**Background**

A toy brand that sells building kits through its own web shop wants an eight-legged walking robot. Children from eight years up build it at home, then play with it on the floor. Kits travel as single parcels. Returns come mostly from parts broken on the way and from robots put together wrongly, so both must be hard to do. It is a low-priced product, and cost matters in every piece.

**Goals**

- It walks forwards and backwards on hard indoor floors at 60 mm/s or more, and turns to either side.
- The head rides level, with no more than 3 mm of bounce, and the feet clear a 3 mm step such as a cable or the edge of a mat.
- It follows a hand or finds its way round obstacles, and answers with light and sound. One control serves for everything.
- A child can pose the arms, and they stay as set.
- The buyer builds it with one small cross-head screwdriver, without glue or solder. A wrong fit of drive or wiring should be impossible, or show at once.

**Constraints**

- 50,000 kits a year.
- Standing with bent arms: at most 150 mm long, 150 mm wide and 210 mm high.
- At most 400 g with cells.
- 6 V from household cells, with at least one hour of walking from a set.
- Toy safety to EN 71, EN IEC 62115 and ASTM F963. The cells are reached only with a tool, and the screw stays with its cover.
- A leg held fast by a child must not harm motor, gears or wiring.
- It survives parcel handling and a fall from a 0.7 m table.

**Design reasoning**

**What the floor and the child ask of it**

I plan for 350 g with cells, or 3.4 N. The worst walking case puts all of that on one side while its feet slip at a friction of 0.6. The worst abuse is a leg held fast with the motor on. The drive must be strong enough for the first and harmless in the second.

**A foot path that keeps the head level**

| Choice | Options | Decision |
|---|---|---|
| Leg | Foot on a plain crank; two servos per leg; Jansen linkage | A plain crank with a 21 mm step has a 10.5 mm radius, and lifts the body 10.5 mm twice a turn. Sixteen servos of about 9 g weigh 144 g and cost too much. Jansen. |
| Steering | One motor; one per side | One motor drives both sides alike and cannot turn toward a hand. Two. |
| Cells | Four AA; four AAA | AA cells add about 46 g, which makes 396 g before the larger holder. AAA. |
| Arm joints | Dry plastic friction; squeezed rubber ring | Clamped plastic creeps and goes slack. Ring. |

The crank throw is 7.5 mm, and the hips stand 30 mm in front of and behind the crank. With rods of 33.8 and 38.9 mm, a rocker of 20.1 and a knee link of 20.8, the standing toe moves about 21 mm while its height changes by 0.9 mm. The returning toe rises about 7 mm.

Each side has an inner and an outer crank pin, half a turn apart. Each pin drives a front and a rear leg, so one front and one rear foot always stand on each side.

**Two motors above the legs**

A size 130 motor with its rear boss and shaft is 36.5 mm long (25 + 2 + 9.5). Only about 28 mm is free between the inner thighs. The motors therefore lie across the top of the gearbox, where it flares, and the gears run down its narrow part.

- **Ratio:** 41/9 × 40/12 × 36/22 × 42/12 = 87. At 8,800 rpm the crank turns at 101 rpm.
- **Speed:** 2 × 21 mm × 1.69 turns/s = 71 mm/s on average. Front and rear feet move at different speeds within a step, so they slip a little even on a good floor.
- **Needed torque:** the standing toe moves at most about 9.5 mm per radian. 3.4 N × 0.6 × 9.5 mm = 19 N·mm, and about 3 N·mm more lifts the body.
- **Available torque:** 2.4 N·mm × 87 × 0.9⁴ = 137 N·mm stalled. The motor's fuse holds 32 % of that, 44 N·mm, so half is left for pivot friction.
- **Held leg:** 137 / 7.5 = 18 N in a rod square to the crank, and about 14 N at the standing toe where it moves fastest. Near a dead point both forces rise.
- **Teeth:** the last mesh carries 14.5 N on 3.1 mm of face at module 0.5. That gives 30 to 40 MPa at the root, which acetal bears for seconds.

There is no slip clutch. A stalled motor draws 0.65 A, and its own resettable fuse trips at 0.5 A. With cells worn to 1.1 V each, the stall draws only about 0.65 × 4.4 / 6 = 0.48 A, and the fuse may never trip.

Left and right gears share their shafts and turn freely on them. Plain hubs keep the two trains' teeth apart.

**Cranks that cannot be timed wrongly**

Straight pulls cannot mould a whole crankshaft with closed rod eyes on it, so it is built from cranks and return cranks, keyed together. Keys on the main axis have one flat and fit one way. Keys in the crank pins have two. A return crank turned half round there throws its journal off the axis, and the next frame will not go on.

A middle frame between the leg planes and a side plate outside carry the shaft and both ends of the outer hip pins. A 25 mm screw through each hip ties plate, frame and gearbox together.

**Legs as closed shells**

Each thigh and foot is a pair of half shells with walls of 1.3 mm. One half carries the pins and the other takes their tips, so a link is trapped when the pair closes. The rods lie on different sides of front and rear legs, which calls for mirrored shells: four thigh and four foot mouldings. That costs moulds and gives the child something to sort, so raised bars inside each half, one or two, tell its kind.

**A head that holds cells, eyes and ears**

Head and torso are one front and one back shell. The cells lie across the head, two by two, behind the left ear. That ear hooks in at its rear edge and closes with an M2 screw. The screw is captive, and it runs in a steel nut because this is the one joint that is opened again and again.

The board stands behind a smoked visor that passes infrared. Two emitters look outward, and a receiver between them sees 45° to each side. A black mask keeps their light apart. One button works a switch on the board.

In each arm joint a ring of 1.5 mm cord is squeezed to between 1.1 and 1.3 mm. I estimate 45 N·mm of friction at the shoulder, against about 6 N·mm from the arm's weight (13 g at 45 mm).

**Pieces and processes**

At 50,000 kits, and up to 400,000 of one link, moulds pay for every plastic piece.

| Pieces | Material | Process and what it asks |
|---|---|---|
| Shells, thighs, feet, arms, ears, side plates | ABS | Injection moulding; halves part at the seam, walls drafted; a slide for the cell door's hook |
| Gearbox, frames, mask, cell holder, hands, shoulder discs, button, grille, buckle | ABS | Injection moulding; slides for the holder and the disc's stub |
| Gears, cranks, rods, rockers, knee links | Acetal | Injection moulding; gear teeth all in one mould half |
| Visor, eyes | PC | Injection moulding; visor gated on a hidden lip |
| Cell contacts | Brass C260, nickel-plated | Stamping |
| Cell springs | Spring steel | Coiling |
| Board | FR4 | Etched and soldered |

Bought parts are cells, motors, speaker, switch, plugs and sockets, steel pins, O-rings, screws and the door's nut. One tapping screw, 2.2 × 8, serves 51 places. Eight washer-head screws, four hip screws and the door screw complete the set.

**Wiring**

Cells, speaker and motors plug into the back of the board. The three connector series do not fit each other. The two motors share one series, so their plugs can be swapped; the robot then walks the wrong way, which shows at once. Motor leads leave by a notch in the gearbox seam. No lead crosses a moving joint.

**Order of building, and getting back in**

The works presses on the motor pinions, presses three gear shafts into the right half of the gearbox, stakes the contacts, solders the leads and glues in the speaker. The child builds the legs and arms, then fills and closes the gearbox. Each side goes on outward: crank, inner legs, return crank, middle frame, crank, outer legs, return crank, side plate. The face goes into the front shell, then base, cell holder, grille, plugs and arms, then the back shell, the fixed ear, the cells and their door. Four screws a side give access to the outer legs; six open the body, once the cell door is off.

**Check against the brief**

The model that follows still lacks the stall cut-off and the lower gear ratio called for below, which hold up its release.

- **Size:** met; about 135 × 135 × 185 mm with bent arms.
- **Mass:** 350 g by estimate; to be weighed.
- **Speed:** 71 mm/s calculated with fresh cells, but missed as they wear: at 1.2 V each it is at best 71 × 4.8 / 6 = 57 mm/s. A lower gear ratio has to be worked out against the torque that the fuse holds; slip to be tested.
- **Bounce and step:** 0.9 mm and 7 mm by geometry. With all play taken up under load I expect only about 4 mm of lift; to be tested.
- **Turning, following, avoiding:** the hardware is there; behaviour to be tested.
- **Light, sound, one control:** met in hardware; the controller's program is still to be written.
- **Arms stay posed:** to be tested.
- **One screwdriver, no glue or solder for the buyer:** met; all 64 screws have the same cross recess, and the works glues and solders.
- **Wrong fits:** met for cranks and plugs. Mirrored leg shells without marks could be mixed up while sorting, so each half has its kind, one bar or two, moulded inside.
- **6 V:** met; 4 × 1.5 V in series.
- **One hour:** not shown. Two motors at 0.2 A draw 0.4 A, and eyes, speaker and board add to it. The whole current has to be set against what AAA cells yield at that load, then tested.
- **Cell access:** met, with a captive screw. The standards as a whole are to be tested.
- **Held leg:** missed. The gears carry the stall load, but protection rests on the fuse alone, which fails with worn cells and is to be tested with fresh ones. The board must also sense motor current and switch a stalled motor off within seconds; the threshold has to be worked out, and the controller may need another input.
- **Parcel and fall:** to be tested.
- **Low price:** not costed.

Two weak spots stay. Cells and motors sit high: with the centre of mass near 100 mm and feet only 19 mm from the middle at some moments, it tips at about 11°. How much of that a 3 mm step, a sudden stop and raised arms use up has to be worked out; if too little is left, the cells must sit lower or the feet wider apart. And acetal rods run on acetal crank pins, so wear there needs a long run; if they work loose, the rods must be moulded in another plastic.

design.py (build123d, millimetres) builds the pieces and their assembly, and ends with product, the parts list, where each made piece names the folder of its shop programs. Its other words: bodies: what moves as one, the first standing still; joins: how the copies of a body hold; joints: a tree, each at 0 in the pose drawn; stops: copies that meet at the end of a range; loops: pins that close a linkage; couples: gears, screws, belts and cables; cables: drawn only; order: each copy with the way it comes from, and how far; show: about six seconds of the product at work; yearly: how many are made in a year; spec: the ratings, loads, sizes and flows of such a product; drives: what moves each axis; balances: it walks, flies, swims or balances. Part 1 of 3:

FILE: design.py
"""KikoRobot.962: an eight-legged walking robot kit. It faces -y; its left side is +x."""

import cmath
import functools
import math
from bisect import bisect
from itertools import accumulate

from build123d import *


# Mouldings and screws
DRAFT, SHUT_OFF = 0.6, 3  # on walls; on edges where the mould closes on itself
WALL, LIMB_WALL = 1.5, 1.3
PLAY, END_PLAY = 0.2, 0.15  # on the diameter of a pivot; at each end of a stack
LEAD_IN, WIDE_LEAD_IN, PRESS = 0.3, 0.5, 0.06  # chamfers on pins and holes; on holes that are met blind; the interference of a press fit
SCREW_D, SCREW_L, HEAD_D, HEAD_H = 2.2, 8, 4.2, 1.83  # pan head, tapping thread ST2.2
FLANGE_SCREW_L, FLANGE_D = 6.5, 5.8
HIP_SCREW_L = 25  # through side plate and middle frame into the gearbox
PILOT, CLEAR, SINK = 1.75, 2.4, 4.8
BOSS_D, TUBE_D, SPIGOT = 4.4, 7.0, 1.2  # a boss for the thread, a tube for the head, and how far the one enters the other

# Jansen linkage
HIP_Y, HIP_Z, CRANK_Z, THROW = 30, 46, 49, 7.5
UPPER_ROD, LOWER_ROD, ROCKER, KNEE_LINK = 33.8, 38.9, 20.1, 20.8  # the knee opens to 139 degrees; under load, with all play taken up, the toe still lifts 4 mm
HIP_TO_TOP, HIP_TO_LOW, THIGH = 20.5, 20.2, 28.6
KNEE_TO_HEEL, KNEE_TO_TOE, HEEL_TO_TOE = 18, 32.9, 25.3
LINK_T, LINK_W, ROCKER_W, LINK_GAP, LOWER_ROD_BOW = 2, 4.6, 5.8, 0.1, 2.5
PIN_D, EYE_D, HEEL_PIN_D, HEEL_BOSS_D = 4.2, 7.4, 4.0, 6.2
HIP_PIN_D, HUB_D, HUB_HALF = 4.8, 8.6, 3
SLOT_HALF = LINK_T / 2 + END_PLAY
FIN_HALF, FIN_WEB = 1.4, 1.1
SLEEVE_D, SLEEVE_L, WEB_T, CRANK_EYE_D = 6.4, 8.5, 2.2, 9.2
KEY_D, KEY_FLATS, KEY_FLAT, KEY_L, KEY_PLAY = 4.4, 3.2, 1.1, 7, 0.08  # across two flats; from the axis to a single flat
CRANK_STEP = SLEEVE_L + WEB_T
INNER_X = 23.1
MIDDLE_X, OUTER_X = INNER_X + CRANK_STEP, INNER_X + 2 * CRANK_STEP
FIRST_WEB_X = INNER_X - SLEEVE_L / 2 - WEB_T

# Thigh and foot: rows of (x, y0, y1, half thickness, fullness), from the top pin and from the knee
THIGH_ROWS = [(-6.8, 0.4, 2.2, 0.8, 2.2), (-6.5, -0.9, 3.6, 2.3, 2.2), (-5.5, -3.1, 5.9, 4.2, 2.3), (-3.5, -5.1, 8.1, 5.8, 2.5), (0, -6.5, 10.3, 6.9, 2.7),
              (5, -5.6, 12.2, 7.4, 2.8), (10, -3.4, 13.1, 7.7, 2.9), (15, -2.7, 13.2, 7.9, 2.9), (20, -4.2, 12.4, 8.1, 2.9), (25, -7.0, 10.7, 8.2, 2.9),
              (29, -7.9, 8.7, 8.1, 2.8), (32.5, -6.9, 6.6, 7.3, 2.7), (35, -4.7, 4.4, 5.5, 2.5), (36.2, -2.5, 2.2, 3.2, 2.3), (36.6, -1.1, 0.8, 1.1, 2.2)]
THIGH_ROOM = [(-5.5, 0.4, 2.2, 0.8, 2.2), (-5.1, -1.0, 3.7, 2.2, 2.2), (-3.8, -3.1, 6.1, 4.0, 2.4), (0, -5.2, 8.8, 5.6, 2.7), (5, -4.2, 10.8, 6.1, 2.8),
              (10, -2.0, 11.8, 6.4, 2.9), (15, -1.4, 11.9, 6.6, 2.9), (20, -2.8, 11.1, 6.8, 2.9), (25, -5.6, 9.3, 6.9, 2.9), (29, -6.6, 7.2, 6.7, 2.8),
              (32.5, -5.3, 4.9, 5.6, 2.6), (34.7, -2.7, 2.4, 3.1, 2.3), (35.3, -1.1, 0.8, 1.1, 2.2)]
TOP_BOSS, LOW_BOSS, KNEE_BOSS = (6.4, 7.9), (6.8, 9.0), (6.4, 7.5)  # diameter and height of the face
BOSS_RIM, HUB_FLARE, DROP_L, DROP_RISE = 0.4, 1.5, 8.8, 0.5
FOOT_PEG, PEG_D, PEG_L = (17, -2.3), 1.9, 2  # a peg clocks the two halves of a foot, or of an upper arm
SHIELD_FROM, SHIELD_HALF, SHIELD_RISE = 10.8, 5.2, 0.45
VENTS, VENT_L, VENT_W, VENT_ANGLE, VENT_FLOOR = [(15.1, 3.4), (18.3, 2.9)], 4.4, 1.7, 42, 6.7
TOP_SWING, LOW_SWING, KNEE_SWING = (-200, -83), (-96, 3), (-310, -87)  # the angles at which the links leave the slots
FOOT_ROWS = [(-7.4, -0.9, 0.9, 0.8, 2.1), (-7.0, -2.4, 2.4, 2.3, 2.1), (-5.8, -4.5, 4.5, 4.1, 2.2), (-3.5, -6.3, 6.3, 5.7, 2.3), (0, -7.2, 7.1, 6.3, 2.4),
             (4, -7.2, 6.3, 5.9, 2.5), (8, -7.0, 4.4, 5.2, 2.9), (13, -6.5, 2.3, 4.8, 3.3), (19, -5.8, 1.0, 4.6, 3.6), (25, -4.7, 0.7, 4.4, 3.7),
             (30, -3.4, 1.2, 4.2, 3.6), (32.8, -2.3, 1.4, 3.9, 3.3), (34, -1.6, 0.9, 3.2, 3), (34.6, -0.8, 0.2, 2.2, 2.7)]
FOOT_ROOM = [(-6.1, -0.9, 0.9, 0.8, 2.1), (-5.6, -2.3, 2.3, 2.1, 2.1), (-3.5, -4.8, 4.8, 4.2, 2.3), (0, -5.9, 5.8, 5.0, 2.4), (4, -5.9, 4.9, 4.6, 2.5),
             (8, -5.7, 3.0, 3.9, 2.9), (13, -5.2, 0.9, 3.5, 3.2), (19, -4.5, -0.3, 3.3, 3.2), (25, -3.4, -0.6, 3.1, 3.1), (30, -2.1, -0.1, 2.8, 2.9), (32, -1.4, 0, 2.2, 2.5)]

# Side frames
TOP_Z, BOTTOM_Z, POST_D, POST_JOINT_X, TOP_SLEEVE_X = 68.5, 26, 8.4, 39.2, 30
FRAME_WEB, FRAME_RIM, FRAME_RIM_W, JOURNAL_D = 1.6, 3, 1.6, 9.6
PLATE_X, PLATE_R, PLATE_T, PLATE_EAR_R, PLATE_RIM, PLATE_SUNK = 63, 200, 3.4, 6.2, 2.9, 0.9
PLATE_SAG = (4.2, 2.4)  # how hollow the upper and the lower edges are
HIP_PIN_END, SOCKET_END, HIP_THREAD_END = 55.6, 38, 31
PLATE_SINK = 0.8

# Gearbox: two motors, two trains of four stages, 87 to 1
MODULE, BACKLASH, SHIFT, SHAFT_D = 0.5, 0.12, 0.3, 2
STAGES = [(9, 41), (12, 40), (22, 36), (12, 42)]  # teeth of pinion and wheel, from the motor down
CENTRES = [MODULE * (a + b) / 2 for a, b in STAGES]
RATIO = math.prod(b / a for a, b in STAGES)
MOTOR_STALL, MOTOR_RPM, MESH_EFFICIENCY = 0.0024, 8800, 0.9  # N m at the 0.65 A that the cells give through the fuses; under the walking load; of each stage
MOTOR_FUSE_SHARE = 0.32  # of that torque, at the 0.25 A that a motor's fuse holds
CRANK_STALL = MOTOR_STALL * RATIO * MESH_EFFICIENCY ** len(STAGES)
SHAFT_Z = [CRANK_Z + sum(CENTRES[k:]) for k in (1, 2, 3)]
SHAFT_L, SHAFT_PRESS, SHAFT_PLAY = [40, 20, 20], 0.02, 0.1  # lightly pressed into the right half, free in the left; the closed case traps each shaft
GEAR_END = [16, 7.3, 7.3, 8]  # where each gear meets its boss, from the middle of the gearbox
GEAR_START, OUTPUT_START, OUTPUT_PIN_L, OUTPUT_FACE = 0.2, 0.3, 14, 4.1
PINION_START = 1  # plain hubs keep the teeth of the two trains apart, wherever the end play is taken up
MOTOR_LEAN, MOTOR_D, MOTOR_FLATS, MOTOR_L, MOTOR_SHAFT_L = 56, 20, 15, 25, 9.5  # size 130
MOTOR_Y, MOTOR_Z = CENTRES[0] * math.sin(math.radians(MOTOR_LEAN)), SHAFT_Z[0] + CENTRES[0] * math.cos(math.radians(MOTOR_LEAN))
MOTOR_NOSE, MOTOR_REAR, MOTOR_PLAY = (6, 1.6), (10, 2), 0.05  # diameter and height of its two bearing bosses; play in their seats
PINION_X, PINION_L, PINION_ROOM = 14.4, 5, 7.2  # the pinion passes through the seat of the motor's nose
WHEEL_ROOM, LEAD_SLOT_W, LEAD_SLOT_L = 22.3, 9.6, 16
CASE_X, CASE_WIDE_X, CASE_Y, CASE_TOP, CASE_BELLY = 10.3, 21.5, 24.5, 109.2, 35.5
CASE_FLARE = [(CASE_X, 69), (13.2, 76.5), (CASE_WIDE_X, 82.4)]
CASE_ROUND = (30.2, 27.2)
BARREL_R, STUB_D, BELLY_R, BARREL_RIM, CASE_RIM = 4.3, 7.2, 2, 0.8, 1.1
CASE_SPIGOT = 4.5  # it enters before the shafts and the motors do
CASE_SCREWS = [(y, z) for y in (-20.2, 20.2) for z in (55, 80.5)]
DECK_Z, DECK_T, DECK = 84.9, 1.9, (32, 29.3, 31.7)  # level, thickness; half width, front, back
DECK_CUT, DECK_GROOVE = 25.5, 2.25  # cut off at front and back, the deck bears in its groove at four corners

# Head and torso: rows of (x, half height, front, back, fullness) and (z, half width, front, back, fullness)
HEAD_Z, EAR_X = 150, 36.3
HEAD_ROWS = [(0, 33.0, 37.6, 40.3, 2.9), (10, 32.8, 37.4, 40.1, 2.9), (18, 32.0, 36.8, 39.3, 2.9), (24, 30.6, 35.6, 37.8, 2.9),
             (29.5, 28.0, 33.4, 35.0, 2.9), (33, 25.1, 30.8, 31.9, 2.95), (35.3, 22.3, 28.2, 28.9, 3), (37, 19.6, 25.4, 25.9, 3.05)]
TORSO_ROWS = [(84, 32.1, 29.6, 31.9, 2), (90, 32.4, 29.7, 31.9, 2), (97, 32.8, 29.7, 32.1, 2), (104, 33.1, 29.0, 32.9, 2),
              (111, 33.1, 27.5, 34.4, 2), (117, 32.3, 25.2, 36.0, 2), (122, 30.6, 22.4, 35.8, 2), (127, 27.5, 18.5, 31.0, 2)]
NAPE = 5  # where the back rolls over into the neck, its room turns in so much further, and keeps the wall whole
BELT_Z, BELT_TOP, BELT, APRON_TIP = 82.4, 87.5, (33.7, 31.1, 33.4), 66.2
APRON_BORDER = (1.1, 0.4)  # width and depth of the band along the lower edge
APRON = [(0, APRON_TIP), (4.6, 68.2), (7.2, 73.2), (10.5, 78.3), (16, 81.5), (24, BELT_Z)]
GROOVE_X, GROOVE_W, GROOVE_DEPTH, CHEST_LINE_W = 28.8, 0.9, 0.35, 1.2
SHELL_SCREWS = [(23.5, 175.6, 0), (19.6, 115, -8), (26.6, 90.5, 0)]  # x, z, and the y at which tube and boss meet
BUCKLE_W, BUCKLE_TOP_W, BUCKLE_H, BUCKLE_RISE = 21.4, 16, 5, 1.3
BUCKLE_FLANGE, BUCKLE_BACK_Y = 1.2, -CASE_Y - END_PLAY

# Face, from the middle of the head
VISOR_X, VISOR_SIDE, VISOR_TOP, VISOR_T, VISOR_LIP = 29.5, 19.8, 24.4, 2.7, 1.4
MASK_DEPTH, MASK_T, MASK_SCREW_X, MASK_SEAT_Y, MASK_TAB_W, MASK_TAB_T = 2.8, 1.2, 32.2, -21, 12, 2
BACKING_X, BACKING_T = 28.5, 1.4  # two fins on the cell holder take a push on the face
BUTTON_Z, BUTTON_D, BEZEL_D, BUTTON_SEAT_Y, BUTTON_RISE = 15.8, 10.6, 13, -31.4, 0.7
BUTTON_TRAVEL, BUTTON_FLOAT = 0.25, 0.4  # of the switch; free play in front of the flange, so that no tolerance holds the switch down
EYE_X, EYE_Z, EYE_W, EYE_H, EYE_R, EYE_FRONT_Y, EYE_SEAT_Y = 13, 1.8, 10, 16.6, 2, -35, -30
EMITTERS, RECEIVER, RECEIVER_BODY, RECEIVER_H = [(-17, -14), (17, -14)], (0, -11), (0, -12), 5.5  # the middles of the lenses, and of the receiver's case
EMITTER_FLARE, RECEIVER_FLARE = 28, (45, 26)  # each emitter lights its own side; the receiver sees so far to the sides, and up and down
BOARD_W, BOARD_H, BOARD_R, BOARD_T, BOARD_Y, BOARD_SCREWS = 52, 42, 2, 1.6, -22.5, [(-22, 14.5), (22, 14.5)]
SOCKETS, SOCKET_Z = {"left motor": -9.5, "right motor": 9.5, "cells": -21.5, "speaker": 22}, -17.5
JST_PH, JST_XH, JST_ZH = (2, 5.9, 4.5, 6, 8), (2.5, 7.4, 5.75, 7, 9.8), (1.5, 4.5, 3.5, 4.5, 5.9)  # two poles: pitch, width, depth, height, height with the plug
SERIES = {"left motor": JST_PH, "right motor": JST_PH, "cells": JST_XH, "speaker": JST_ZH}  # no plug fits a socket of another kind
TAIL_ROOM_D, TAIL_ROOM_H = 2.4, 2.1  # a relief in the mask for the supply socket's inner post, which stands 1.8 through the board, and for its solder
SWITCH_W, SWITCH_BODY, SWITCH_H, LEAD_D = 6, 3.5, 5, 1  # leads of 26 AWG, 2 A

# Ears, cells and grille, from the middle of the head
EAR, EAR_TOP_X, EAR_R, EAR_INSIDE_X = (20.4, 26.3, 26.9, 3.05), 39.8, 330, 37.5
SQUARE_Y, SQUARE, SQUARE_DEPTH, EAR_SCREW_Y, EAR_SEAT_X = 3.3, 26.8, 0.6, -13.4, 35.2
DOOR_SCREW_D, DOOR_PITCH, DOOR_SCREW_L, DOOR_THREAD_L, WAIST_D, WAIST_HOLE = 2, 0.4, 5, 2.1, 1.5, 1.7  # M2; its thread is wound once through the door, which then keeps it
NUT_X, NUT_FLATS, NUT_H, NUT_BOSS = 30.6, 4, 1.6, 6.6  # ISO 4032 M2
NUT_LUG_W, NUT_LUG_H = 2.4, 0.95  # a lug beside the nut's slot is staked down into it, and shuts the nut in
RIM_PLAY, RIM_LEAD_IN = 0.15, 0.4  # between the cell holder and the rims of ear and door
HOOK_Y, HOOK_X, HOOK_W, HOOK_T, HOOK_LAP = 24.3, 34.4, 12, 2, 1.4  # the door's rear edge hooks under the back shell
CELL_D, CELL_L, CELL_PITCH = 10.3, 44.3, 10.6  # IEC R03 (AAA): the bay takes 10.5 x 44.5
BAY, HOLDER, HOLDER_END_X, HOLDER_RIB_X = 21.5, 25, 37.2, 17.1
MARK_X, MARK_L, MARK_W = 29.5, 4.4, 1.2  # a plus or a minus is cut through the holder's wall beside the mouth of each bay
CLIP_X, CLIP_L, CLIP_GAP = 12, 6, 1.4  # holds the speaker's leads
CONTACT_T, CONTACT_W, CONTACT_R, CONTACT_PEG, CONTACT_HOLE, CRIMP_H = 0.3, 6.4, 1.5, 1.8, 1.9, 0.7
STAKE_D, STAKE_H = 2.9, 0.5  # the head of a peg; a cell's shortest pip is 0.8
SPRING_STAKE, PLUS_STAKE = 4.2, 5.2  # from a cell's axis; the pip of the thinnest cell strays 3.4 from it
TAG_AT, TAG_W, TAG_L, TAG_EYE, TAG_HOLE = -3.75, 2.4, 4.5, 1.1, 2.8  # the solder tags reach through the holder's floor
SPRING_D, SPRING_WIRE, SPRING_COILS, SPRING_L, SPRING_FREE = 4, 0.4, 4, 4.5, 7.5
CELL_SEAT = CONTACT_T + SPRING_L  # from the wall to a cell's minus end, on which the spring presses
FLOOR_X = EAR_INSIDE_X - CELL_SEAT - CELL_L - CONTACT_T
GRILLE_TOP, GRILLE_R, GRILLE_BASE, GRILLE_SLOTS, GRILLE_BRIDGE = 34.7, 130, 28.9, (7.6, 10.7), 3.2
SPEAKER_D, SPEAKER_H, SPEAKER_Z = 23, 4.5, 31.2

# Arms
SHOULDER_X, SHOULDER_Z, BALL_R, DISC_T, DISC_D, NECK_D = 43.7, 112, 9.7, 4.2, 20.2, 7.6
SHOULDER_PIN_D, DISC_WEB, ARM_PIN_D, RING_SEAT_D, RING_BOSS_D = 6, 2, 4, 8, 8.8  # the smaller pin is at elbow and wrist
RING_CORD, RING_GAP, RING_RAMP = 1.5, 1.1, 0.5  # a squeezed O-ring on its pin brakes each arm joint; ramps lead it into its gap
COLLAR_D, COLLAR_T, STUB_BORE = 10.4, 1.4, 3.4
POCKET_X, POCKET_H, POCKET_WALL = 30.4, 11.4, 1.8  # in the torso, the ring presses the stub's collar against the outer face of a pocket
RING_WALL_X = POCKET_X - COLLAR_T - RING_GAP
UPPER_ARM, FOREARM, ELBOW_R, TONGUE, TONGUE_NECK, ELBOW_HALF = 29.7, 39.3, 5.3, 4, 8, 6.2
BICEPS = [(5.5, 7.3), (10.5, 8.1), (17, 7.1), (24.1, 5.2)]  # along the arm, radius
CUFF = [(2, 5.8), (7, 8.1), (15, 10.4), (24, 11.8), (33, 12.3), (FOREARM - 0.7, 12.2)]
BICEPS_SCREW, CUFF_SCREW, PANEL_FROM, PANEL_HALF = 17, 28, 17.5, 7.4
HAND_D, FINGER_L, THUMB_L, FINGER_GAP = 16.4, 13.4, 11, 3.4
ARM_POSE = {1: (50, 22, 72), -1: (46, 10, 62)}  # left, right: swing, lift, bend of the elbow
LIFT_RANGE, ELBOW_RANGE = (-19, 167), (-87, 87)  # with the arm held out, the shoulder swings all round


def section(x, y0, y1, z0, z1, n, slope=0.0, side=0, mid=0.0):
    """An outline across X: y0 to y1 wide at height mid, z0 to z1 high, n 2 for an ellipse and more for fuller. It leans in by slope, the draft."""
    y, half, edges = (y0 + y1) / 2, (y1 - y0) / 2, []
    for high in (z1 - mid, z0 - mid):
        lean = min(slope * abs(high), 0.6 * half)
        turns = [k * math.pi / 400 for k in range(401)]
        rise = [abs(math.sin(t)) ** (2 / n) if 0 < k < 400 else 0 for k, t in enumerate(turns)]
        fine = [Vector(x, y + (half - lean * r) * math.copysign(abs(math.cos(t)) ** (2 / n), math.cos(t)), mid + high * r) for t, r in zip(turns, rise)]
        run = [0, *accumulate((b - a).length for a, b in zip(fine, fine[1:]))]
        spots = [(bisect(run, s := run[-1] * k / 12) - 1, s) for k in range(1, 12)]
        points = [fine[0], *(fine[i] + (fine[i + 1] - fine[i]) * ((s - run[i]) / (run[i + 1] - run[i])) for i, s in spots), fine[-1]]
        ways = [Vector(0, -lean, way * high).normalized() * (run[-1] / 12) for way in (1, -1)]
        edges.append(Edge.make_spline(points, ways, parameters=list(range(13)), scale=False))
    return Wire([edges[side < 0], Edge.make_line((x, y0, mid), (x, y1, mid))] if side else edges)


def even(rows, count):
    """Rows at even steps, on curves that pass through the given ones and never overshoot them."""
    steps = [math.hypot(b[0] - a[0], max(abs(v - u) for u, v in zip(a[1:5], b[1:5]))) for a, b in zip(rows, rows[1:])]
    rates = [[(v - u) / h for u, v in zip(a, b)] for a, b, h in zip(rows, rows[1:], steps)]
    slopes = [rates[0], *([2 * p * q / (p + q) if p * q > 0 else 0 for p, q in zip(a, b)] for a, b in zip(rates, rates[1:])), rates[-1]]
    out = []
    for i in range(count):
        s, k = i * sum(steps) / (count - 1), 0
        while k < len(steps) - 1 and s > steps[k]:
            s, k = s - steps[k], k + 1
        t, h = s / steps[k], steps[k]
        out.append([(1 + 2 * t) * (1 - t) ** 2 * a + t * (1 - t) ** 2 * h * p + t * t * (3 - 2 * t) * b + t * t * (t - 1) * h * q
                    for a, b, p, q in zip(rows[k], rows[k + 1], slopes[k], slopes[k + 1])])
    return out


def inset(rows, depth):
    """The rows of the surface that lies depth under this one."""
    near = [(rows[max(k - 1, 0)], rows[min(k + 1, len(rows) - 1)]) for k in range(len(rows))]
    return [(r[0], *(r[i] + depth * math.hypot(1, (b[i] - a[i]) / (b[0] - a[0])) * (1 if i % 2 else -1) for i in range(1, 5)), r[5]) for r, (a, b) in zip(rows, near)]


def body(rows, side=1, past=0.0, count=20, at=Plane.XY):
    """Half of a smooth body along X, through rows of (x, y0, y1, z0, z1, n). It reaches past the parting plane by past."""
    rows = even(rows, count)
    near = [(rows[max(k - 1, 0)], rows[min(k + 1, len(rows) - 1)]) for k in range(len(rows))]
    steep = [min(math.hypot(1, max(abs(b[1] - a[1]), abs(b[2] - a[2])) / (b[0] - a[0])), 4) for a, b in near]
    return Solid.make_loft([at * section(*r, math.tan(math.radians(1.5)) * s, side, -side * past) for r, s in zip(rows, steep)])


@functools.cache
def limb(name, grow=0.0):
    """The skin of a half thigh or half foot, or the room in it."""
    rows = {"thigh": THIGH_ROWS, "thigh room": THIGH_ROOM, "foot": FOOT_ROWS, "foot room": FOOT_ROOM}[name]
    middle, length = (rows[0][0] + rows[-1][0]) / 2, rows[-1][0] - rows[0][0]
    rows = [(x + 2 * grow * (x - middle) / length, y0 - grow, y1 + grow, -w - grow, w + grow, n) for x, y0, y1, w, n in rows]
    return body(rows, past=0.3 * ("room" in name), count=24)


def head_rows(depth=0.0):
    rows = [(s * x, -h, h, -back, front, n) for s, part in ((-1, HEAD_ROWS[:0:-1]), (1, HEAD_ROWS)) for x, h, front, back, n in part]
    return inset(rows, depth)


@functools.cache
def head(side, depth=0.0, past=0.0):
    """The front (1) or back (-1) half of the head, about its middle, depth under the skin."""
    return body(head_rows(depth), side, past, at=Plane.XZ)


UPRIGHT = Plane(origin=(0, 0, 0), x_dir=(0, 0, 1), z_dir=(0, -1, 0))


def torso_rows(side, depth=0.0):
    rows = [(z, -w, w, -back, front, n) for z, w, front, back, n in TORSO_ROWS]
    if depth > 1:  # a room reaches down past the apron; the back one turns in under the nape
        z, w, front, back, n = TORSO_ROWS[-1]
        rows = [(APRON_TIP - 2, *rows[0][1:]), *rows[:-1], (z, -w, w, NAPE * (side < 0) - back, front, n)]
    return inset(rows, depth)


@functools.cache
def torso(side, depth=0.0, past=0.0):
    return body(torso_rows(side, depth), side, past, count=14, at=UPRIGHT)


def oval(z, width, front, back, side=0, past=0.0):
    """A level outline of the torso's kind."""
    return UPRIGHT * section(z, -width, width, -back, front, 2, math.tan(math.radians(1.5)), side, -side * past)


def boss(points, d, z0, z1, draft=DRAFT, plane=Plane.XY, mode=Mode.ADD):
    """Round bosses along the plane's normal: d across at z0, and narrowing toward z1."""
    height = abs(z1 - z0)
    tip = d - 2 * height * math.tan(math.radians(draft))
    low, high = (d, tip) if z1 > z0 else (tip, d)
    places = [Plane(plane.from_local_coords((x, y, min(z0, z1))), plane.x_dir, plane.z_dir) for x, y in points]
    add([Solid.make_cone(low / 2, high / 2, height, p) if draft else Solid.make_cylinder(d / 2, height, p) for p in places], mode=mode)


def hole(points, d, z0, z1, draft=0.0, plane=Plane.XY):
    boss(points, d, z0, z1, draft, plane, Mode.SUBTRACT)


def pilot(points, mouth, end, plane=Plane.XY):
    hole(points, PILOT, mouth, end, DRAFT, plane)


def spigot(points, d, root, tip, draft=0.0, plane=Plane.XY, size=LEAD_IN):
    """Pins with a chamfered tip."""
    neck = tip - math.copysign(size, tip - root)
    boss(points, d, root, neck, draft, plane)
    boss(points, d - 2 * abs(neck - root) * math.tan(math.radians(draft)), neck, tip, 45, plane)


def lead_in(points, d, mouth, way, size=LEAD_IN, plane=Plane.XY):
    """Chamfers on the mouths of holes that run on from there, up (1) or down (-1) the plane's normal."""
    hole(points, d + 2 * size, mouth, mouth + way * (size + 0.1), 45, plane)


def recess(points, d, mouth, end, draft=0.0, plane=Plane.XY, size=LEAD_IN):
    """Holes with a chamfered mouth."""
    hole(points, d, mouth, end, draft, plane)
    lead_in(points, d, mouth, math.copysign(1, end - mouth), size, plane)


def bore(points, d, low, high, plane=Plane.XY):
    """Holes that are chamfered at both ends."""
    recess(points, d, low, high, 0, plane)
    lead_in(points, d, high, -1, LEAD_IN, plane)


def tapered(d, run):
    """The diameter of a drafted pin or hole, so far along it."""
    return d - 2 * run * math.tan(math.radians(DRAFT))


def rib(width, height, at, z0, z1, draft=DRAFT, plane=Plane.XY, mode=Mode.ADD, turn=0):
    """A rib or pocket along the plane's normal: width by height at z0, and narrowing toward z1."""
    less = abs(z1 - z0) * math.tan(math.radians(draft))
    foot = Plane(plane.from_local_coords((*at, z0)), plane.x_dir, plane.z_dir * math.copysign(1, z1 - z0))
    shape = Solid.make_wedge(width, abs(z1 - z0), height, less, less, width - less, height - less)
    add(foot.location * Rot(0, 0, math.copysign(1, z1 - z0) * turn) * Pos(-width / 2, height / 2, 0) * Rot(90, 0, 0) * shape, mode=mode)


def swing_slot(pin, angles, reach=13, grow=0.0):
    """The slot in a half shell through which a link leaves its pin."""
    ways = [cmath.rect(1, math.radians(angles[0] + (angles[1] - angles[0]) * k / 6)) for k in range(7)]
    first, last, edge = ways[0], ways[-1], LINK_W / 2 + 0.4 + grow
    corners = [-1j * first * edge, first * (reach - 1j * edge), *[way * reach for way in ways[1:-1]], last * (reach + 1j * edge), 1j * last * edge]
    with BuildSketch(Plane.XY.offset(-1)) as slot:
        Polygon(*[xy(complex(*pin) + c) for c in corners], align=None)
        with Locations(pin):
            Circle(EYE_D / 2 + 0.35 + grow)
    return Solid.extrude(slot.sketch.face(), (0, 0, 1 + SLOT_HALF + grow))


def meet(a, from_a, b, from_b, side):
    """The pin that lies from_a from a and from_b from b, left (1) or right (-1) of the line a to b. Points are complex."""
    span = abs(b - a)
    along = (from_a**2 - from_b**2 + span**2) / (2 * span)
    return a + (b - a) / span * complex(along, side * math.sqrt(from_a**2 - along**2))


def between(a, b):
    return (a[0] + b[0]) / 2, (a[1] + b[1]) / 2


def xy(point):
    return point.real, point.imag


THIGH_PINS = [(0, 0), (THIGH, 0)]
THIGH_HIP = xy(meet(0, HIP_TO_TOP, THIGH, HIP_TO_LOW, -1))
FOOT_HEEL = xy(meet(0, KNEE_TO_HEEL, KNEE_TO_TOE, HEEL_TO_TOE, -1))


# Legs. Each is drawn as a rear leg: x outward, y up, z across. Type 1 has its caps on the side of the lower rod, type 2 on the side of the rocker.


def pivot_boss(pin, d, face):
    """It passes through the wall, and is drafted both ways from there."""
    spigot([pin], d + 0.15, face - 2.2, face, 1, size=BOSS_RIM)
    boss([pin], d + 0.15, face - 2.2, SLOT_HALF, 1)


def pivot(pin, face, cap, seat):
    """A link's pivot in a pair of half shells: the cap carries the pin, the base takes its tip and the screw's head."""
    if cap:
        spigot([pin], PIN_D, SLOT_HALF, -SLOT_HALF - SPIGOT)
        pilot([pin], -SLOT_HALF - SPIGOT, face - LIMB_WALL)
    else:
        recess([pin], PIN_D + 0.1, SLOT_HALF, SLOT_HALF + SPIGOT)
        hole([pin], CLEAR, SLOT_HALF, seat)
        hole([pin], SINK - 0.2, seat, face + 1, -DRAFT)


def kind_mark(kind, at, root, tip):
    """One bar or two on the inside of a half shell, by which mirrored shells are sorted."""
    for k in range(kind):
        rib(0.9, 3.2, (at[0] + 2.2 * k - 1.1 * (kind - 1), at[1]), root, tip)


TOP_SEAT, LOW_SEAT, KNEE_SEAT = 4.4, 3.6, 4.4  # where the screws' heads bear


@functools.cache
def thigh_shell():
    with BuildPart() as shield:
        with BuildSketch(Plane.XZ.offset(2)):
            with Locations((SHIELD_FROM + 7.5, 0)):
                Ellipse(7.5, SHIELD_HALF)
                Rectangle(22, 2 * SHIELD_HALF, align=(Align.MIN, Align.CENTER))
        extrude(amount=-18)
        split(bisect_by=Plane((THIGH, -1, 0), z_dir=(0.25, 1, 0)))
        add(limb("thigh", SHIELD_RISE), mode=Mode.INTERSECT)
    with BuildPart() as room:
        add(limb("thigh room"))
        rib(8.4, 5, between(*VENTS), VENT_FLOOR + 0.2, VENT_FLOOR - 1, 15, mode=Mode.SUBTRACT)
    with BuildPart() as shell:
        add(limb("thigh"))
        add(shield.part)
        with BuildSketch():
            with Locations(THIGH_HIP):
                Circle(HUB_D / 2)
                half, reach = HUB_D / 2, -THIGH_HIP[1]
                Polygon((-half, 0), (half, 0), (half + HUB_FLARE, reach), (-half - HUB_FLARE, reach), align=None)
        extrude(amount=HUB_HALF)
        boss(THIGH_PINS[1:], LOW_BOSS[0] + 2.5, LOW_BOSS[1] - 2.7, LOW_BOSS[1], 25)
        add(room.part, mode=Mode.SUBTRACT)
        pivot_boss(THIGH_PINS[0], *TOP_BOSS)
        boss(THIGH_PINS[1:], TUBE_D - 0.2, LOW_BOSS[1] - 1, SLOT_HALF)
        add([swing_slot(THIGH_PINS[0], TOP_SWING), swing_slot(THIGH_PINS[1], LOW_SWING)], mode=Mode.SUBTRACT)
        recess([THIGH_HIP], HIP_PIN_D + PLAY, HUB_HALF, 0)
        with BuildSketch(Plane.XY.offset(VENT_FLOOR)):
            with Locations(*VENTS):
                RectangleRounded(VENT_L, VENT_W, 0.3, rotation=VENT_ANGLE)
        extrude(amount=2, mode=Mode.SUBTRACT)
    return shell.part


def thigh_half(cap, mirrored):
    with BuildPart() as half:
        add(thigh_shell())
        pivot(THIGH_PINS[0], TOP_BOSS[1], cap, TOP_SEAT)
        pivot(THIGH_PINS[1], LOW_BOSS[1], cap, LOW_SEAT)
        kind_mark(1 if cap != mirrored else 2, between(*VENTS), VENT_FLOOR - 0.5, VENT_FLOOR - 1.5)  # on the flat behind the vents
        if mirrored:
            mirror(about=Plane.XY, mode=Mode.REPLACE)
    return half.part


def make_thigh_cap_1():
    return thigh_half(True, False)


def make_thigh_base_1():
    return thigh_half(False, True)


def make_thigh_cap_2():
    return thigh_half(True, True)


def make_thigh_base_2():
    return thigh_half(False, False)


@functools.cache
def foot_shell():
    heel_x, heel_y = FOOT_HEEL
    with BuildSketch() as fin:
        Polygon((4, -5), (heel_x - 2.6, heel_y - 2.2), (heel_x + 2.6, heel_y - 2.2), (20, -4), align=None)
    with BuildPart() as shell:
        add(limb("foot"))
        extrude(fin.sketch, amount=FIN_HALF)
        with BuildSketch(Plane.XY.offset(FIN_WEB)):
            add(fin.sketch)
            offset(amount=-1, kind=Kind.INTERSECTION)
            with Locations((heel_x, -7.8)):
                Rectangle(20, 6, align=(Align.CENTER, Align.MIN), mode=Mode.SUBTRACT)
        extrude(amount=1, mode=Mode.SUBTRACT)
        boss([FOOT_HEEL], EYE_D - 0.4, 0, FIN_HALF, 0)
        with BuildPart() as drop:
            with BuildSketch(Plane.XY.offset(3)):
                with BuildLine():
                    for way in (-1, 1):
                        ThreePointArc((0, way * 3), (DROP_L / 2, way * 2.3), (DROP_L - 0.3, way * 0.45))
                    ThreePointArc((DROP_L - 0.3, -0.45), (DROP_L, 0), (DROP_L - 0.3, 0.45))
                    Line((0, -3), (0, 3))
                make_face()
            extrude(amount=6)
            add(limb("foot", DROP_RISE), mode=Mode.INTERSECT)
        add(limb("foot room"), mode=Mode.SUBTRACT)
        pivot_boss((0, 0), *KNEE_BOSS)
        add(swing_slot((0, 0), KNEE_SWING, 9), mode=Mode.SUBTRACT)
        recess([FOOT_HEEL], HEEL_PIN_D + PLAY, FIN_HALF, 0)
    return shell.part


def foot_half(cap, mirrored):
    with BuildPart() as half:
        add(foot_shell())
        pivot((0, 0), KNEE_BOSS[1], cap, KNEE_SEAT)
        kind_mark(1 if cap != mirrored else 2, (9, -1.6), 4.3, 3.1)  # between knee and peg
        if cap:
            boss([FOOT_PEG], PEG_D, 0, 4, -2)
            spigot([FOOT_PEG], PEG_D, 0, -PEG_L)
        else:
            boss([FOOT_PEG], 5.2, 0, 3.6, 0)
            recess([FOOT_PEG], PEG_D + PLAY, 0, PEG_L + 1)
        if mirrored:
            mirror(about=Plane.XY, mode=Mode.REPLACE)
    return half.part


def make_foot_cap_1():
    return foot_half(True, False)


def make_foot_base_1():
    return foot_half(False, True)


def make_foot_cap_2():
    return foot_half(True, True)


def make_foot_base_2():
    return foot_half(False, False)


def link_plan(length, first_eye, second_eye, width=LINK_W):
    """A straight link along x, between two eyes of these diameters."""
    with BuildSketch() as plan:
        Rectangle(length, width, align=(Align.MIN, Align.CENTER))
        for x, outside in ((0, first_eye), (length, second_eye)):
            with Locations((x, 0)):
                Circle(outside / 2)
    return plan.sketch


CENTRE = [(0, 0)]
JOG = (LINK_T + LINK_GAP) / 2  # the four rods lie side by side on a crank pin
LOWER_ROD_Z, ROCKER_Z = 3 * JOG - LINK_T / 2, -HUB_HALF - LINK_GAP
UPPER_ROD_LINE = [(-6, JOG), (8, JOG), (16, 0), (UPPER_ROD + 6, 0)]
HEEL_END = LOWER_ROD_Z + LINK_T + END_PLAY


def make_knee_link():
    with BuildPart() as link:
        extrude(link_plan(KNEE_LINK, EYE_D, EYE_D), amount=LINK_T / 2, both=True)
        bore([(0, 0), (KNEE_LINK, 0)], PIN_D + PLAY, -LINK_T / 2, LINK_T / 2)
    return link.part


def make_upper_rod():
    with BuildPart() as rod:
        extrude(link_plan(UPPER_ROD, CRANK_EYE_D, EYE_D), amount=3, both=True)
        with BuildSketch(Plane.XZ):
            Polygon(*[(x, z - LINK_T / 2) for x, z in UPPER_ROD_LINE], *[(x, z + LINK_T / 2) for x, z in UPPER_ROD_LINE[::-1]], align=None)
        extrude(amount=6, both=True, mode=Mode.INTERSECT)
        bore(CENTRE, SLEEVE_D + PLAY, JOG - LINK_T / 2, JOG + LINK_T / 2)
        bore([(UPPER_ROD, 0)], PIN_D + PLAY, -LINK_T / 2, LINK_T / 2)
    return rod.part


def make_lower_rod():
    heel = [(LOWER_ROD, 0)]
    with BuildLine() as spine:
        SagittaArc((0, 0), heel[0], -LOWER_ROD_BOW)
    with BuildPart() as rod:
        with BuildSketch(Plane.XY.offset(LOWER_ROD_Z)):
            SlotArc(spine.edge(), LINK_W)
            Circle(CRANK_EYE_D / 2)
        extrude(amount=LINK_T)
        with BuildSketch(Plane.XY.offset(LOWER_ROD_Z + LINK_T)):
            SlotArc(spine.edge().trim(0.18, 0.86), 1.8)
        extrude(amount=-0.4, mode=Mode.SUBTRACT)
        boss(heel, EYE_D, FIN_HALF + LINK_GAP, LOWER_ROD_Z + LINK_T, 0)
        bore(CENTRE, SLEEVE_D + PLAY, LOWER_ROD_Z, LOWER_ROD_Z + LINK_T)
        recess(heel, HEEL_PIN_D + PLAY, FIN_HALF + LINK_GAP, HEEL_END)
    return rod.part


def make_rocker():
    heel, outside = [(ROCKER, 0)], ROCKER_Z - LINK_T
    with BuildPart() as rocker:
        with BuildSketch(Plane.XY.offset(ROCKER_Z)):
            add(link_plan(ROCKER, HUB_D, EYE_D, ROCKER_W))
            fillet([v for v in vertices() if abs(abs(v.Y) - ROCKER_W / 2) < 0.01], 8)
        extrude(amount=-LINK_T)
        with BuildSketch(Plane.XY.offset(outside)):
            with Locations((ROCKER / 2 + 0.3, 0)):
                SlotOverall(ROCKER - HUB_D - 1, ROCKER_W - 2.8)
        extrude(amount=0.4, mode=Mode.SUBTRACT)
        boss(heel, HEEL_BOSS_D - 1.2, outside, outside - 1, 0)
        boss(heel, HEEL_BOSS_D, ROCKER_Z, -FIN_HALF - LINK_GAP, 0)
        spigot(heel, HEEL_PIN_D, -FIN_HALF - LINK_GAP, HEEL_END)
        bore(CENTRE, HIP_PIN_D + PLAY, outside, ROCKER_Z)
        hole(heel, PILOT, outside - 1, HEEL_END)
    return rocker.part


def key(flats, grow=0.0):
    """The section that keys one crank to the next. On the shaft's axis it has one flat, and fits one way only; in a crank pin it has two."""
    with BuildSketch() as outline:
        Circle((KEY_D + grow) / 2)
        if flats == 1:
            with Locations((-KEY_FLAT - grow / 2, 0)):
                Rectangle(KEY_D, 2 * KEY_D, align=(Align.MAX, Align.CENTER), mode=Mode.SUBTRACT)
        else:
            Rectangle(2 * KEY_D, KEY_FLATS + grow, mode=Mode.INTERSECT)
    return outline.sketch


def crank_web(key_flats, socket_flats):
    """Cranks and return cranks, keyed into each other by turns, make a crankshaft. Neither fits in the other's place."""
    with BuildPart() as web:
        with BuildSketch():
            SlotCenterPoint((THROW / 2, 0), (THROW, 0), HUB_D)
        extrude(amount=WEB_T)
        spigot([(THROW, 0)], SLEEVE_D, WEB_T, CRANK_STEP, DRAFT)
        extrude(key(key_flats), amount=-KEY_L)
        chamfer(web.faces().sort_by(Axis.Z)[0].edges(), WIDE_LEAD_IN)
        extrude(Pos(THROW, 0, CRANK_STEP) * key(socket_flats, KEY_PLAY), amount=-KEY_L - 0.4, mode=Mode.SUBTRACT)
    return web.part


def make_crank():
    """Its sleeve is a crank pin."""
    return crank_web(1, 2)


def make_return_crank():
    """Its sleeve is a journal."""
    return crank_web(2, 1)


# Side frames and gearbox. Each is drawn for the left side: x rearward, y up, z outward; the right one is turned half round.

HIPS, TOP_POST, BOTTOM_POST, CRANK_AXIS = [(-HIP_Y, HIP_Z), (HIP_Y, HIP_Z)], (0, TOP_Z), (0, BOTTOM_Z), (0, CRANK_Z)
CORNERS = [HIPS[0], BOTTOM_POST, HIPS[1], TOP_POST]
HUB_SIDE, ROCKER_SIDE = HUB_HALF + END_PLAY, -ROCKER_Z + LINK_T + END_PLAY
HIP_STACKS = [(HIPS[0], HUB_SIDE, ROCKER_SIDE), (HIPS[1], ROCKER_SIDE, HUB_SIDE)]  # how far a leg reaches inward and outward along its hip pin
FLOOR_T = 1.3
HIP_WAIST_X = (SOCKET_END + HIP_PIN_END) / 2  # the bore for the hip screw is drafted both ways from here


def hip_pins(leg_x, end):
    """The pins for the legs in one plane: HIP_PIN_D across where the hubs begin."""
    spigot(HIPS, tapered(HIP_PIN_D, -3), leg_x - HUB_HALF - 3, end, DRAFT)


def hip_sockets(leg_x, end, fit):
    for hip, inward, out in HIP_STACKS:
        recess([hip], tapered(HIP_PIN_D, HUB_HALF + out) + fit, leg_x + out, end, DRAFT, size=WIDE_LEAD_IN)


def make_middle_frame():
    inside, outside = MIDDLE_X - FRAME_RIM / 2, MIDDLE_X + FRAME_RIM / 2
    with BuildSketch() as diamond:
        Polygon(*CORNERS, align=None)
        offset(amount=POST_D / 2 - 0.5)
    with BuildSketch() as panel:
        Polygon(*CORNERS, align=None)
        offset(amount=POST_D / 2 - 0.5 - FRAME_RIM_W)
    with BuildPart() as frame:
        extrude(Pos(0, 0, inside) * diamond.sketch, amount=FRAME_RIM)
        for z in (inside, MIDDLE_X + FRAME_WEB / 2):
            extrude(Pos(0, 0, z) * panel.sketch, amount=(FRAME_RIM - FRAME_WEB) / 2, mode=Mode.SUBTRACT)
        for at, d, first, last in [(TOP_POST, POST_D, TOP_SLEEVE_X, POST_JOINT_X), (BOTTOM_POST, POST_D, inside, POST_JOINT_X),
                                   (CRANK_AXIS, JOURNAL_D, MIDDLE_X - SLEEVE_L / 2 + END_PLAY, MIDDLE_X + SLEEVE_L / 2 - END_PLAY),
                                   *[(hip, POST_D, INNER_X + out, OUTER_X - inward) for hip, inward, out in HIP_STACKS]]:
            boss([at], d, MIDDLE_X, first)
            boss([at], d, MIDDLE_X, last)
        hip_pins(OUTER_X, HIP_PIN_END)
        hip_sockets(INNER_X, SOCKET_END, -0.05)
        for end in (SOCKET_END, HIP_PIN_END):
            hole(HIPS, CLEAR, HIP_WAIST_X, end, -DRAFT)
        recess([TOP_POST], HIP_PIN_D + 0.1, TOP_SLEEVE_X, POST_JOINT_X, DRAFT, size=WIDE_LEAD_IN)
        pilot([BOTTOM_POST], POST_JOINT_X, inside)
        for way in (-1, 1):
            recess([CRANK_AXIS], SLEEVE_D + PLAY, MIDDLE_X + way * (SLEEVE_L / 2 - END_PLAY), MIDDLE_X, DRAFT)
    return frame.part

def plate_outline(inward=0.0):
    """Four round ears, joined by hollow arcs that touch them."""
    points, ear, edges, ends = [complex(*c) for c in CORNERS], PLATE_EAR_R - inward, [], []
    for k, (a, b) in enumerate(zip(points, points[1:] + points[:1])):
        sag = PLATE_SAG[k < 2]
        reach = (abs(b - a) ** 2 / 4 + sag**2) / (2 * sag)
        centre = meet(a, reach, b, reach, -1)
        start, middle, end = (centre + (p - centre) / abs(p - centre) * (reach - ear) for p in (a, (a + b) / 2, b))
        edges.append(Edge.make_three_point_arc(xy(start), xy(middle), xy(end)))
        ends.append((start, end))
    for k, corner in enumerate(points):
        end, start = ends[k - 1][1], ends[k][0]
        way = 1j * (end - start) / abs(end - start)
        edges.append(Edge.make_three_point_arc(xy(end), xy(corner + way * ear), xy(start)))
    return Face(Wire(edges))


def plate_face(depth):
    """All that lies deeper than depth under the side plate's bowed face."""
    return Solid.make_cylinder(PLATE_R - depth, 120, Plane((0, -10, PLATE_X - PLATE_R), x_dir=(0, 0, -1), z_dir=(0, 1, 0)))


def make_side_plate():
    with BuildPart() as sunk:
        with BuildSketch(Plane.XY.offset(PLATE_X - 10)):
            add(plate_outline(PLATE_RIM))
            with Locations(*CORNERS):
                Circle(PLATE_EAR_R + 0.8, mode=Mode.SUBTRACT)
            fillet(vertices(), 0.8)
        extrude(amount=12)
        add(plate_face(PLATE_SUNK), mode=Mode.SUBTRACT)
    with BuildPart() as hollow:
        extrude(Pos(0, 0, PLATE_X - 10) * plate_outline(WALL), amount=12, dir=(0, 0, 1))
        add(plate_face(PLATE_T - 0.8), mode=Mode.INTERSECT)
    with BuildPart() as plate:
        extrude(Pos(0, 0, PLATE_X - 10) * plate_outline(), amount=12, dir=(0, 0, 1))
        add(plate_face(0), mode=Mode.INTERSECT)
        fillet(plate.faces().sort_by(Axis.Z)[-1].edges(), 1.1)
        add([plate_face(PLATE_T), sunk.part, hollow.part], mode=Mode.SUBTRACT)
        root, hip_face = PLATE_X - 1.5, PLATE_X - HIP_Y**2 / (2 * PLATE_R)
        boss([TOP_POST, BOTTOM_POST], POST_D, root, POST_JOINT_X)
        boss([CRANK_AXIS], JOURNAL_D, root, OUTER_X + SLEEVE_L / 2 + WEB_T + END_PLAY)
        for hip, inward, out in HIP_STACKS:
            boss([hip], HUB_D + 0.2, hip_face - 1.5, OUTER_X + out)
        recess([CRANK_AXIS], SLEEVE_D + PLAY, OUTER_X + SLEEVE_L / 2 + WEB_T + END_PLAY, FIRST_WEB_X + 4 * CRANK_STEP + 0.5, DRAFT, size=WIDE_LEAD_IN)
        hip_sockets(OUTER_X, HIP_PIN_END, 0.1)
        hole(HIPS, SINK + 0.6, HIP_PIN_END + FLOOR_T, PLATE_X, -4)
        for x, y in HIPS:
            hole(CENTRE, SINK + 0.6, -PLATE_SINK - 0.3, 0.3, -45, Plane((x, y, hip_face), z_dir=(x, 0, PLATE_R)))
        hole([TOP_POST, BOTTOM_POST], SINK, POST_JOINT_X + FLOOR_T, PLATE_X, -DRAFT)
        hole([TOP_POST, BOTTOM_POST], SINK, PLATE_X - 0.9, PLATE_X + 0.1, -45)
        hole(CORNERS, CLEAR, POST_JOINT_X, PLATE_X)
    return plate.part


def teeth(count, shift):
    """A spur gear's outline, with a tooth on +x: 20 degree involute flanks."""
    pitch = MODULE * count / 2
    base, root, tip = pitch * math.cos(math.radians(20)), pitch + MODULE * (shift - 1.25), pitch + MODULE * (shift + 1)
    involute = lambda r: math.sqrt(max((r / base) ** 2 - 1, 0)) - math.acos(min(base / r, 1))
    half = (MODULE * (math.pi / 2 + 2 * shift * math.tan(math.radians(20))) - (shift < 0) * BACKLASH) / (2 * pitch) + involute(pitch)
    radii, edges = [max(base, root), (max(base, root) + tip) / 2, tip], []
    for k in range(count):
        at = lambda r, way, k=k: xy(cmath.rect(r, 2 * math.pi * k / count + way * (half - involute(r))))
        edges += [Edge.make_three_point_arc(*[at(r, way) for r in radii]) for way in (-1, 1)]
        edges += [Edge.make_line(at(tip, -1), at(tip, 1)), Edge.make_line(at(root, 1), at(root, -1, k + 1))]
        edges += [Edge.make_line(at(root, way), at(base, way)) for way in (-1, 1) if base > root]
    return Face(Wire(edges))


def wheel(stage, z0, z1):
    extrude(Pos(0, 0, z0) * teeth(STAGES[stage][1], -SHIFT), amount=z1 - z0, dir=(0, 0, 1))


def pinion(stage, z0, z1):
    extrude(Pos(0, 0, z0) * teeth(STAGES[stage][0], SHIFT), amount=z1 - z0, dir=(0, 0, 1))


WHEEL_Z = [(15.7, 18.2), (1.0, 3.8), (4.8, GEAR_END[2]), (0.7, OUTPUT_FACE)]


def make_motor_pinion():
    with BuildPart() as gear:
        pinion(0, 0, PINION_L)
        recess(CENTRE, SHAFT_D - PRESS, 0, PINION_L, size=0.2)
    return gear.part


def make_first_gear():
    with BuildPart() as gear:
        boss(CENTRE, BOSS_D, GEAR_START, PINION_START, 0)
        pinion(1, PINION_START, 4.4)
        boss(CENTRE, 7.4, 4.4, WHEEL_Z[0][0], -DRAFT)
        wheel(0, *WHEEL_Z[0])
        hole(CENTRE, BOSS_D + 0.8, GEAR_END[0], WHEEL_Z[0][1], -DRAFT)  # the case's boss reaches into the wheel, so that the bore bears right under the teeth
        bore(CENTRE, SHAFT_D + 0.08, GEAR_START, GEAR_END[0])
    return gear.part


def make_second_gear():
    with BuildPart() as gear:
        boss(CENTRE, BOSS_D, GEAR_START, WHEEL_Z[1][0], 0)
        wheel(1, *WHEEL_Z[1])
        pinion(2, WHEEL_Z[1][1], GEAR_END[1] - 0.2)
        boss(CENTRE, BOSS_D, GEAR_END[1] - 0.2, GEAR_END[1], 0)
        bore(CENTRE, SHAFT_D + 0.1, GEAR_START, GEAR_END[1])
    return gear.part


def make_third_gear():
    with BuildPart() as gear:
        boss(CENTRE, BOSS_D, GEAR_START, PINION_START, 0)
        pinion(3, PINION_START, WHEEL_Z[2][0])
        wheel(2, *WHEEL_Z[2])
        bore(CENTRE, SHAFT_D + 0.1, GEAR_START, GEAR_END[2])
    return gear.part


def make_output_gear():
    with BuildPart() as gear:
        boss(CENTRE, SLEEVE_D + 1, OUTPUT_START, GEAR_END[3])
        wheel(3, *WHEEL_Z[3])
        spigot(CENTRE, SLEEVE_D, GEAR_END[3], FIRST_WEB_X, DRAFT)
        recess(CENTRE, SHAFT_D + 0.1, OUTPUT_START, OUTPUT_PIN_L / 2 + 0.3)
        extrude(Pos(0, 0, FIRST_WEB_X) * key(1, KEY_PLAY), amount=-KEY_L - 0.4, mode=Mode.SUBTRACT)
    return gear.part


MOTORS = [(-MOTOR_Y, MOTOR_Z), (MOTOR_Y, MOTOR_Z)]
LEAN = cmath.rect(1, math.radians(90 - MOTOR_LEAN))  # from the first shaft to the rear motor


def case_solid(depth):
    """Half of the gearbox, depth under its outside."""
    start = -0.5 * (depth > 0)
    roof = CENTRES[0] + MOTOR_FLATS / 2 + 0.25 + WALL  # the slopes lie on the motors' flats
    eaves, ridge = SHAFT_Z[0] + (roof - CASE_Y * LEAN.real) / LEAN.imag, (roof - (CASE_TOP - SHAFT_Z[0]) * LEAN.imag) / LEAN.real
    with BuildSketch(Plane.XY.offset(start)) as side:
        Polygon((-CASE_Y, HIP_Z), (CASE_Y, HIP_Z), (CASE_Y, eaves), (ridge, CASE_TOP), (-ridge, CASE_TOP), (-CASE_Y, eaves), align=None)
        with BuildLine():
            belly = ThreePointArc((-CASE_Y, HIP_Z), (0, CASE_BELLY), (CASE_Y, HIP_Z))
            Line(belly @ 1, belly @ 0)
        make_face()
        if depth:
            offset(amount=-depth, kind=Kind.INTERSECTION)
    flare = [(x - depth * lean, z + depth * rise) for (x, z), lean, rise in zip(CASE_FLARE, (1, 0.85, 0.75), (0, 0.55, 0.9))]
    with BuildPart() as bulge:
        boss([(0, SHAFT_Z[0])], MODULE * STAGES[0][1] + 2.4 + 2 * (WALL - depth), start, CASE_WIDE_X - depth)
    with BuildPart() as case:
        with BuildSketch(Plane.YZ.offset(-40)):
            with BuildLine():
                bend = ThreePointArc(*[(z, x) for x, z in flare])
                Polyline(bend @ 1, (flare[2][1], CASE_WIDE_X - depth), (120, CASE_WIDE_X - depth), (120, start), (20, start), (20, flare[0][0]), bend @ 0) if depth else \
                    Polyline(bend @ 1, (120, CASE_WIDE_X), (120, start), (20, start), (20, CASE_X), bend @ 0)
            make_face()
        extrude(amount=80, dir=(1, 0, 0))
        extrude(side.sketch, amount=CASE_WIDE_X + 2, taper=DRAFT, mode=Mode.INTERSECT)
        with BuildSketch(Plane.XZ):
            Ellipse(CASE_ROUND[1] - depth, CASE_ROUND[0] - depth)
        extrude(amount=-120, mode=Mode.INTERSECT)
        if not depth:
            chamfer([e for e in case.edges() if abs(e.center().X) > CASE_Y - 3 and e.center().Z > CASE_X - 0.1 and e.center().Y < CASE_FLARE[2][1]], CASE_RIM)
            fillet(case.edges().filter_by_position(Axis.Z, CASE_X - 0.1, CASE_X + 0.1).sort_by(Axis.Y)[0], BELLY_R)
        add(bulge.part)
        with BuildPart() as beam:
            with BuildSketch(Plane.XY.offset(start)):
                with Locations((0, HIP_Z)):
                    RectangleRounded(2 * (HIP_Y + BARREL_R - depth), 2 * (BARREL_R - depth), 3.4 - depth)
            extrude(amount=CASE_X - depth - start, taper=DRAFT)
            if not depth:
                chamfer(beam.faces().sort_by(Axis.Z)[-1].edges(), BARREL_RIM)
    return case.part


def pinion_room(grow=0.0):
    """The room beyond the seat of a motor's nose, cored from outside."""
    with BuildPart() as room:
        boss(MOTORS[:1], PINION_ROOM + grow, MOTOR_L / 2 + MOTOR_NOSE[1], CASE_WIDE_X + 1, -SHUT_OFF)
    return room.part


def lead_slot(grow=0.0):
    """A notch in the seam, over the other motor's tags: its leads are laid in, and its plug stays outside."""
    with BuildPart() as slot:
        rib(4.2, LEAD_SLOT_W + grow, xy(complex(*MOTORS[1]) + LEAN * (MOTOR_FLATS / 2 + 0.9)), -0.5, LEAD_SLOT_L + grow, SHUT_OFF, turn=90 - MOTOR_LEAN)
    return slot.part


def gearbox_half(left):
    inner, motor_end = CASE_WIDE_X - WALL, MOTOR_L / 2 + 0.1
    with BuildPart() as deck:
        extrude(Face(oval(DECK_Z - DECK_T, *DECK)), amount=2 * DECK_T, dir=(0, 0, 1))
        rib(2 * DECK_CUT, DECK_T, (0, DECK_Z), 0, 34 if left else -34, DRAFT, Plane.YZ, Mode.INTERSECT)
    with BuildPart() as room:
        add(case_solid(WALL))
        # Bosses for the shafts and the screws
        for z, end in zip(SHAFT_Z[1:], GEAR_END[1:]):
            boss([(0, z)], BOSS_D + 0.2, end + 0.1, CASE_WIDE_X, -DRAFT, mode=Mode.SUBTRACT)
        boss([CRANK_AXIS], JOURNAL_D, GEAR_END[3] + 0.1, CASE_X, 0, mode=Mode.SUBTRACT)
        boss(CASE_SCREWS, TUBE_D if left else BOSS_D + 0.2, 0, CASE_WIDE_X, -DRAFT, mode=Mode.SUBTRACT)
        for y, z in CASE_SCREWS:
            rib(3, 2, (y + math.copysign(2.5, y), z), 0, CASE_WIDE_X, -DRAFT, mode=Mode.SUBTRACT)
        # A slope, a shelf and the middle post guide each motor; the slope also keeps it from turning
        boss([(0, MOTOR_Z + 5.9)], 3.2, 6, CASE_WIDE_X, -DRAFT, mode=Mode.SUBTRACT)
        rib(1.1, 6, (0, CASE_TOP - 3.5), 6, CASE_WIDE_X, -DRAFT, mode=Mode.SUBTRACT)
        for way in (-1, 1):
            rib(13, 1.1, (way * 17.8, MOTOR_Z - MOTOR_D / 2 - 0.85), 6, CASE_WIDE_X, -DRAFT, mode=Mode.SUBTRACT)
        # Each half seats the nose of its own motor and the rear boss of the other; both seats are open toward the first wheel, which passes them
        for at, d in zip(MOTORS, (PINION_ROOM + 2.6, MOTOR_REAR[0] + 2.5)):
            boss([at], d, motor_end, CASE_WIDE_X, -DRAFT, mode=Mode.SUBTRACT)
        boss([(0, SHAFT_Z[0])], WHEEL_ROOM, 0, inner)
        boss([(0, SHAFT_Z[0])], BOSS_D + 0.2, GEAR_END[0] + 0.1, CASE_WIDE_X, -DRAFT, mode=Mode.SUBTRACT)
    with BuildPart() as case:
        add(case_solid(0))
        add((Plane.YZ.location if left else Rot(0, 0, 180) * Plane.YZ.location).inverse() * deck.part)
        boss([TOP_POST], POST_D + 0.3, CASE_X - 1, TOP_SLEEVE_X)
        spigot([TOP_POST], HIP_PIN_D, TOP_SLEEVE_X, POST_JOINT_X - 0.1, DRAFT)
        boss([CRANK_AXIS], JOURNAL_D + 0.4, CASE_X - 1, CASE_X + 1.8, 2)
        for hip, inward, out in HIP_STACKS:
            boss([hip], STUB_D, CASE_X - 1, INNER_X - inward)
        hip_pins(INNER_X, SOCKET_END)
        boss([(0, SHAFT_Z[2])], BOSS_D + 0.2, CASE_X - 1, SHAFT_L[2] / 2 + FLOOR_T)
        add(room.part, mode=Mode.SUBTRACT)
        hole(HIPS, 4.4, 0, INNER_X - ROCKER_SIDE - WALL, DRAFT)
        hole(HIPS, 2.7, CASE_X, HIP_THREAD_END, DRAFT)
        pilot(HIPS, SOCKET_END, HIP_THREAD_END)
        hole([TOP_POST], 5.4, CASE_X - WALL - 0.5, TOP_SLEEVE_X - WALL, DRAFT)
        pilot([TOP_POST], POST_JOINT_X, TOP_SLEEVE_X - 2)
        recess([CRANK_AXIS], SLEEVE_D + PLAY, GEAR_END[3] + 0.1, INNER_X)
        # The shafts are pressed into the right half, and stand square while the left one goes on
        for z, length, end in zip(SHAFT_Z, SHAFT_L, GEAR_END):
            recess([(0, z)], SHAFT_D + (SHAFT_PLAY if left else -SHAFT_PRESS), end + 0.1, length / 2 + 0.15 * left, size=WIDE_LEAD_IN if left else LEAD_IN)
        recess(MOTORS[:1], MOTOR_NOSE[0] + MOTOR_PLAY, motor_end, MOTOR_L / 2 + MOTOR_NOSE[1], size=WIDE_LEAD_IN)
        recess(MOTORS[1:], MOTOR_REAR[0] + 2 * MOTOR_PLAY, motor_end, inner, DRAFT, size=WIDE_LEAD_IN)
        add([pinion_room(), lead_slot()], mode=Mode.SUBTRACT)
        if left:
            recess(CASE_SCREWS, BOSS_D + 0.15, 0, CASE_SPIGOT + 0.1, DRAFT, size=WIDE_LEAD_IN)
            hole(CASE_SCREWS, CLEAR, 0, CASE_SPIGOT + FLOOR_T)
            hole(CASE_SCREWS, SINK - 0.2, CASE_SPIGOT + FLOOR_T, CASE_WIDE_X + 1, -DRAFT)
        else:
            spigot(CASE_SCREWS, BOSS_D, 0, -CASE_SPIGOT, DRAFT, size=WIDE_LEAD_IN)
            pilot(CASE_SCREWS[::2], -CASE_SPIGOT, CASE_X - 2 * WALL)
            pilot(CASE_SCREWS[1::2], -CASE_SPIGOT, SCREW_L - CASE_SPIGOT)
            hole(CASE_SCREWS[1::2], CLEAR + 0.3, SCREW_L - CASE_SPIGOT, CASE_WIDE_X + 1, -DRAFT)
    return case.part


def make_left_gearbox():
    return gearbox_half(True)
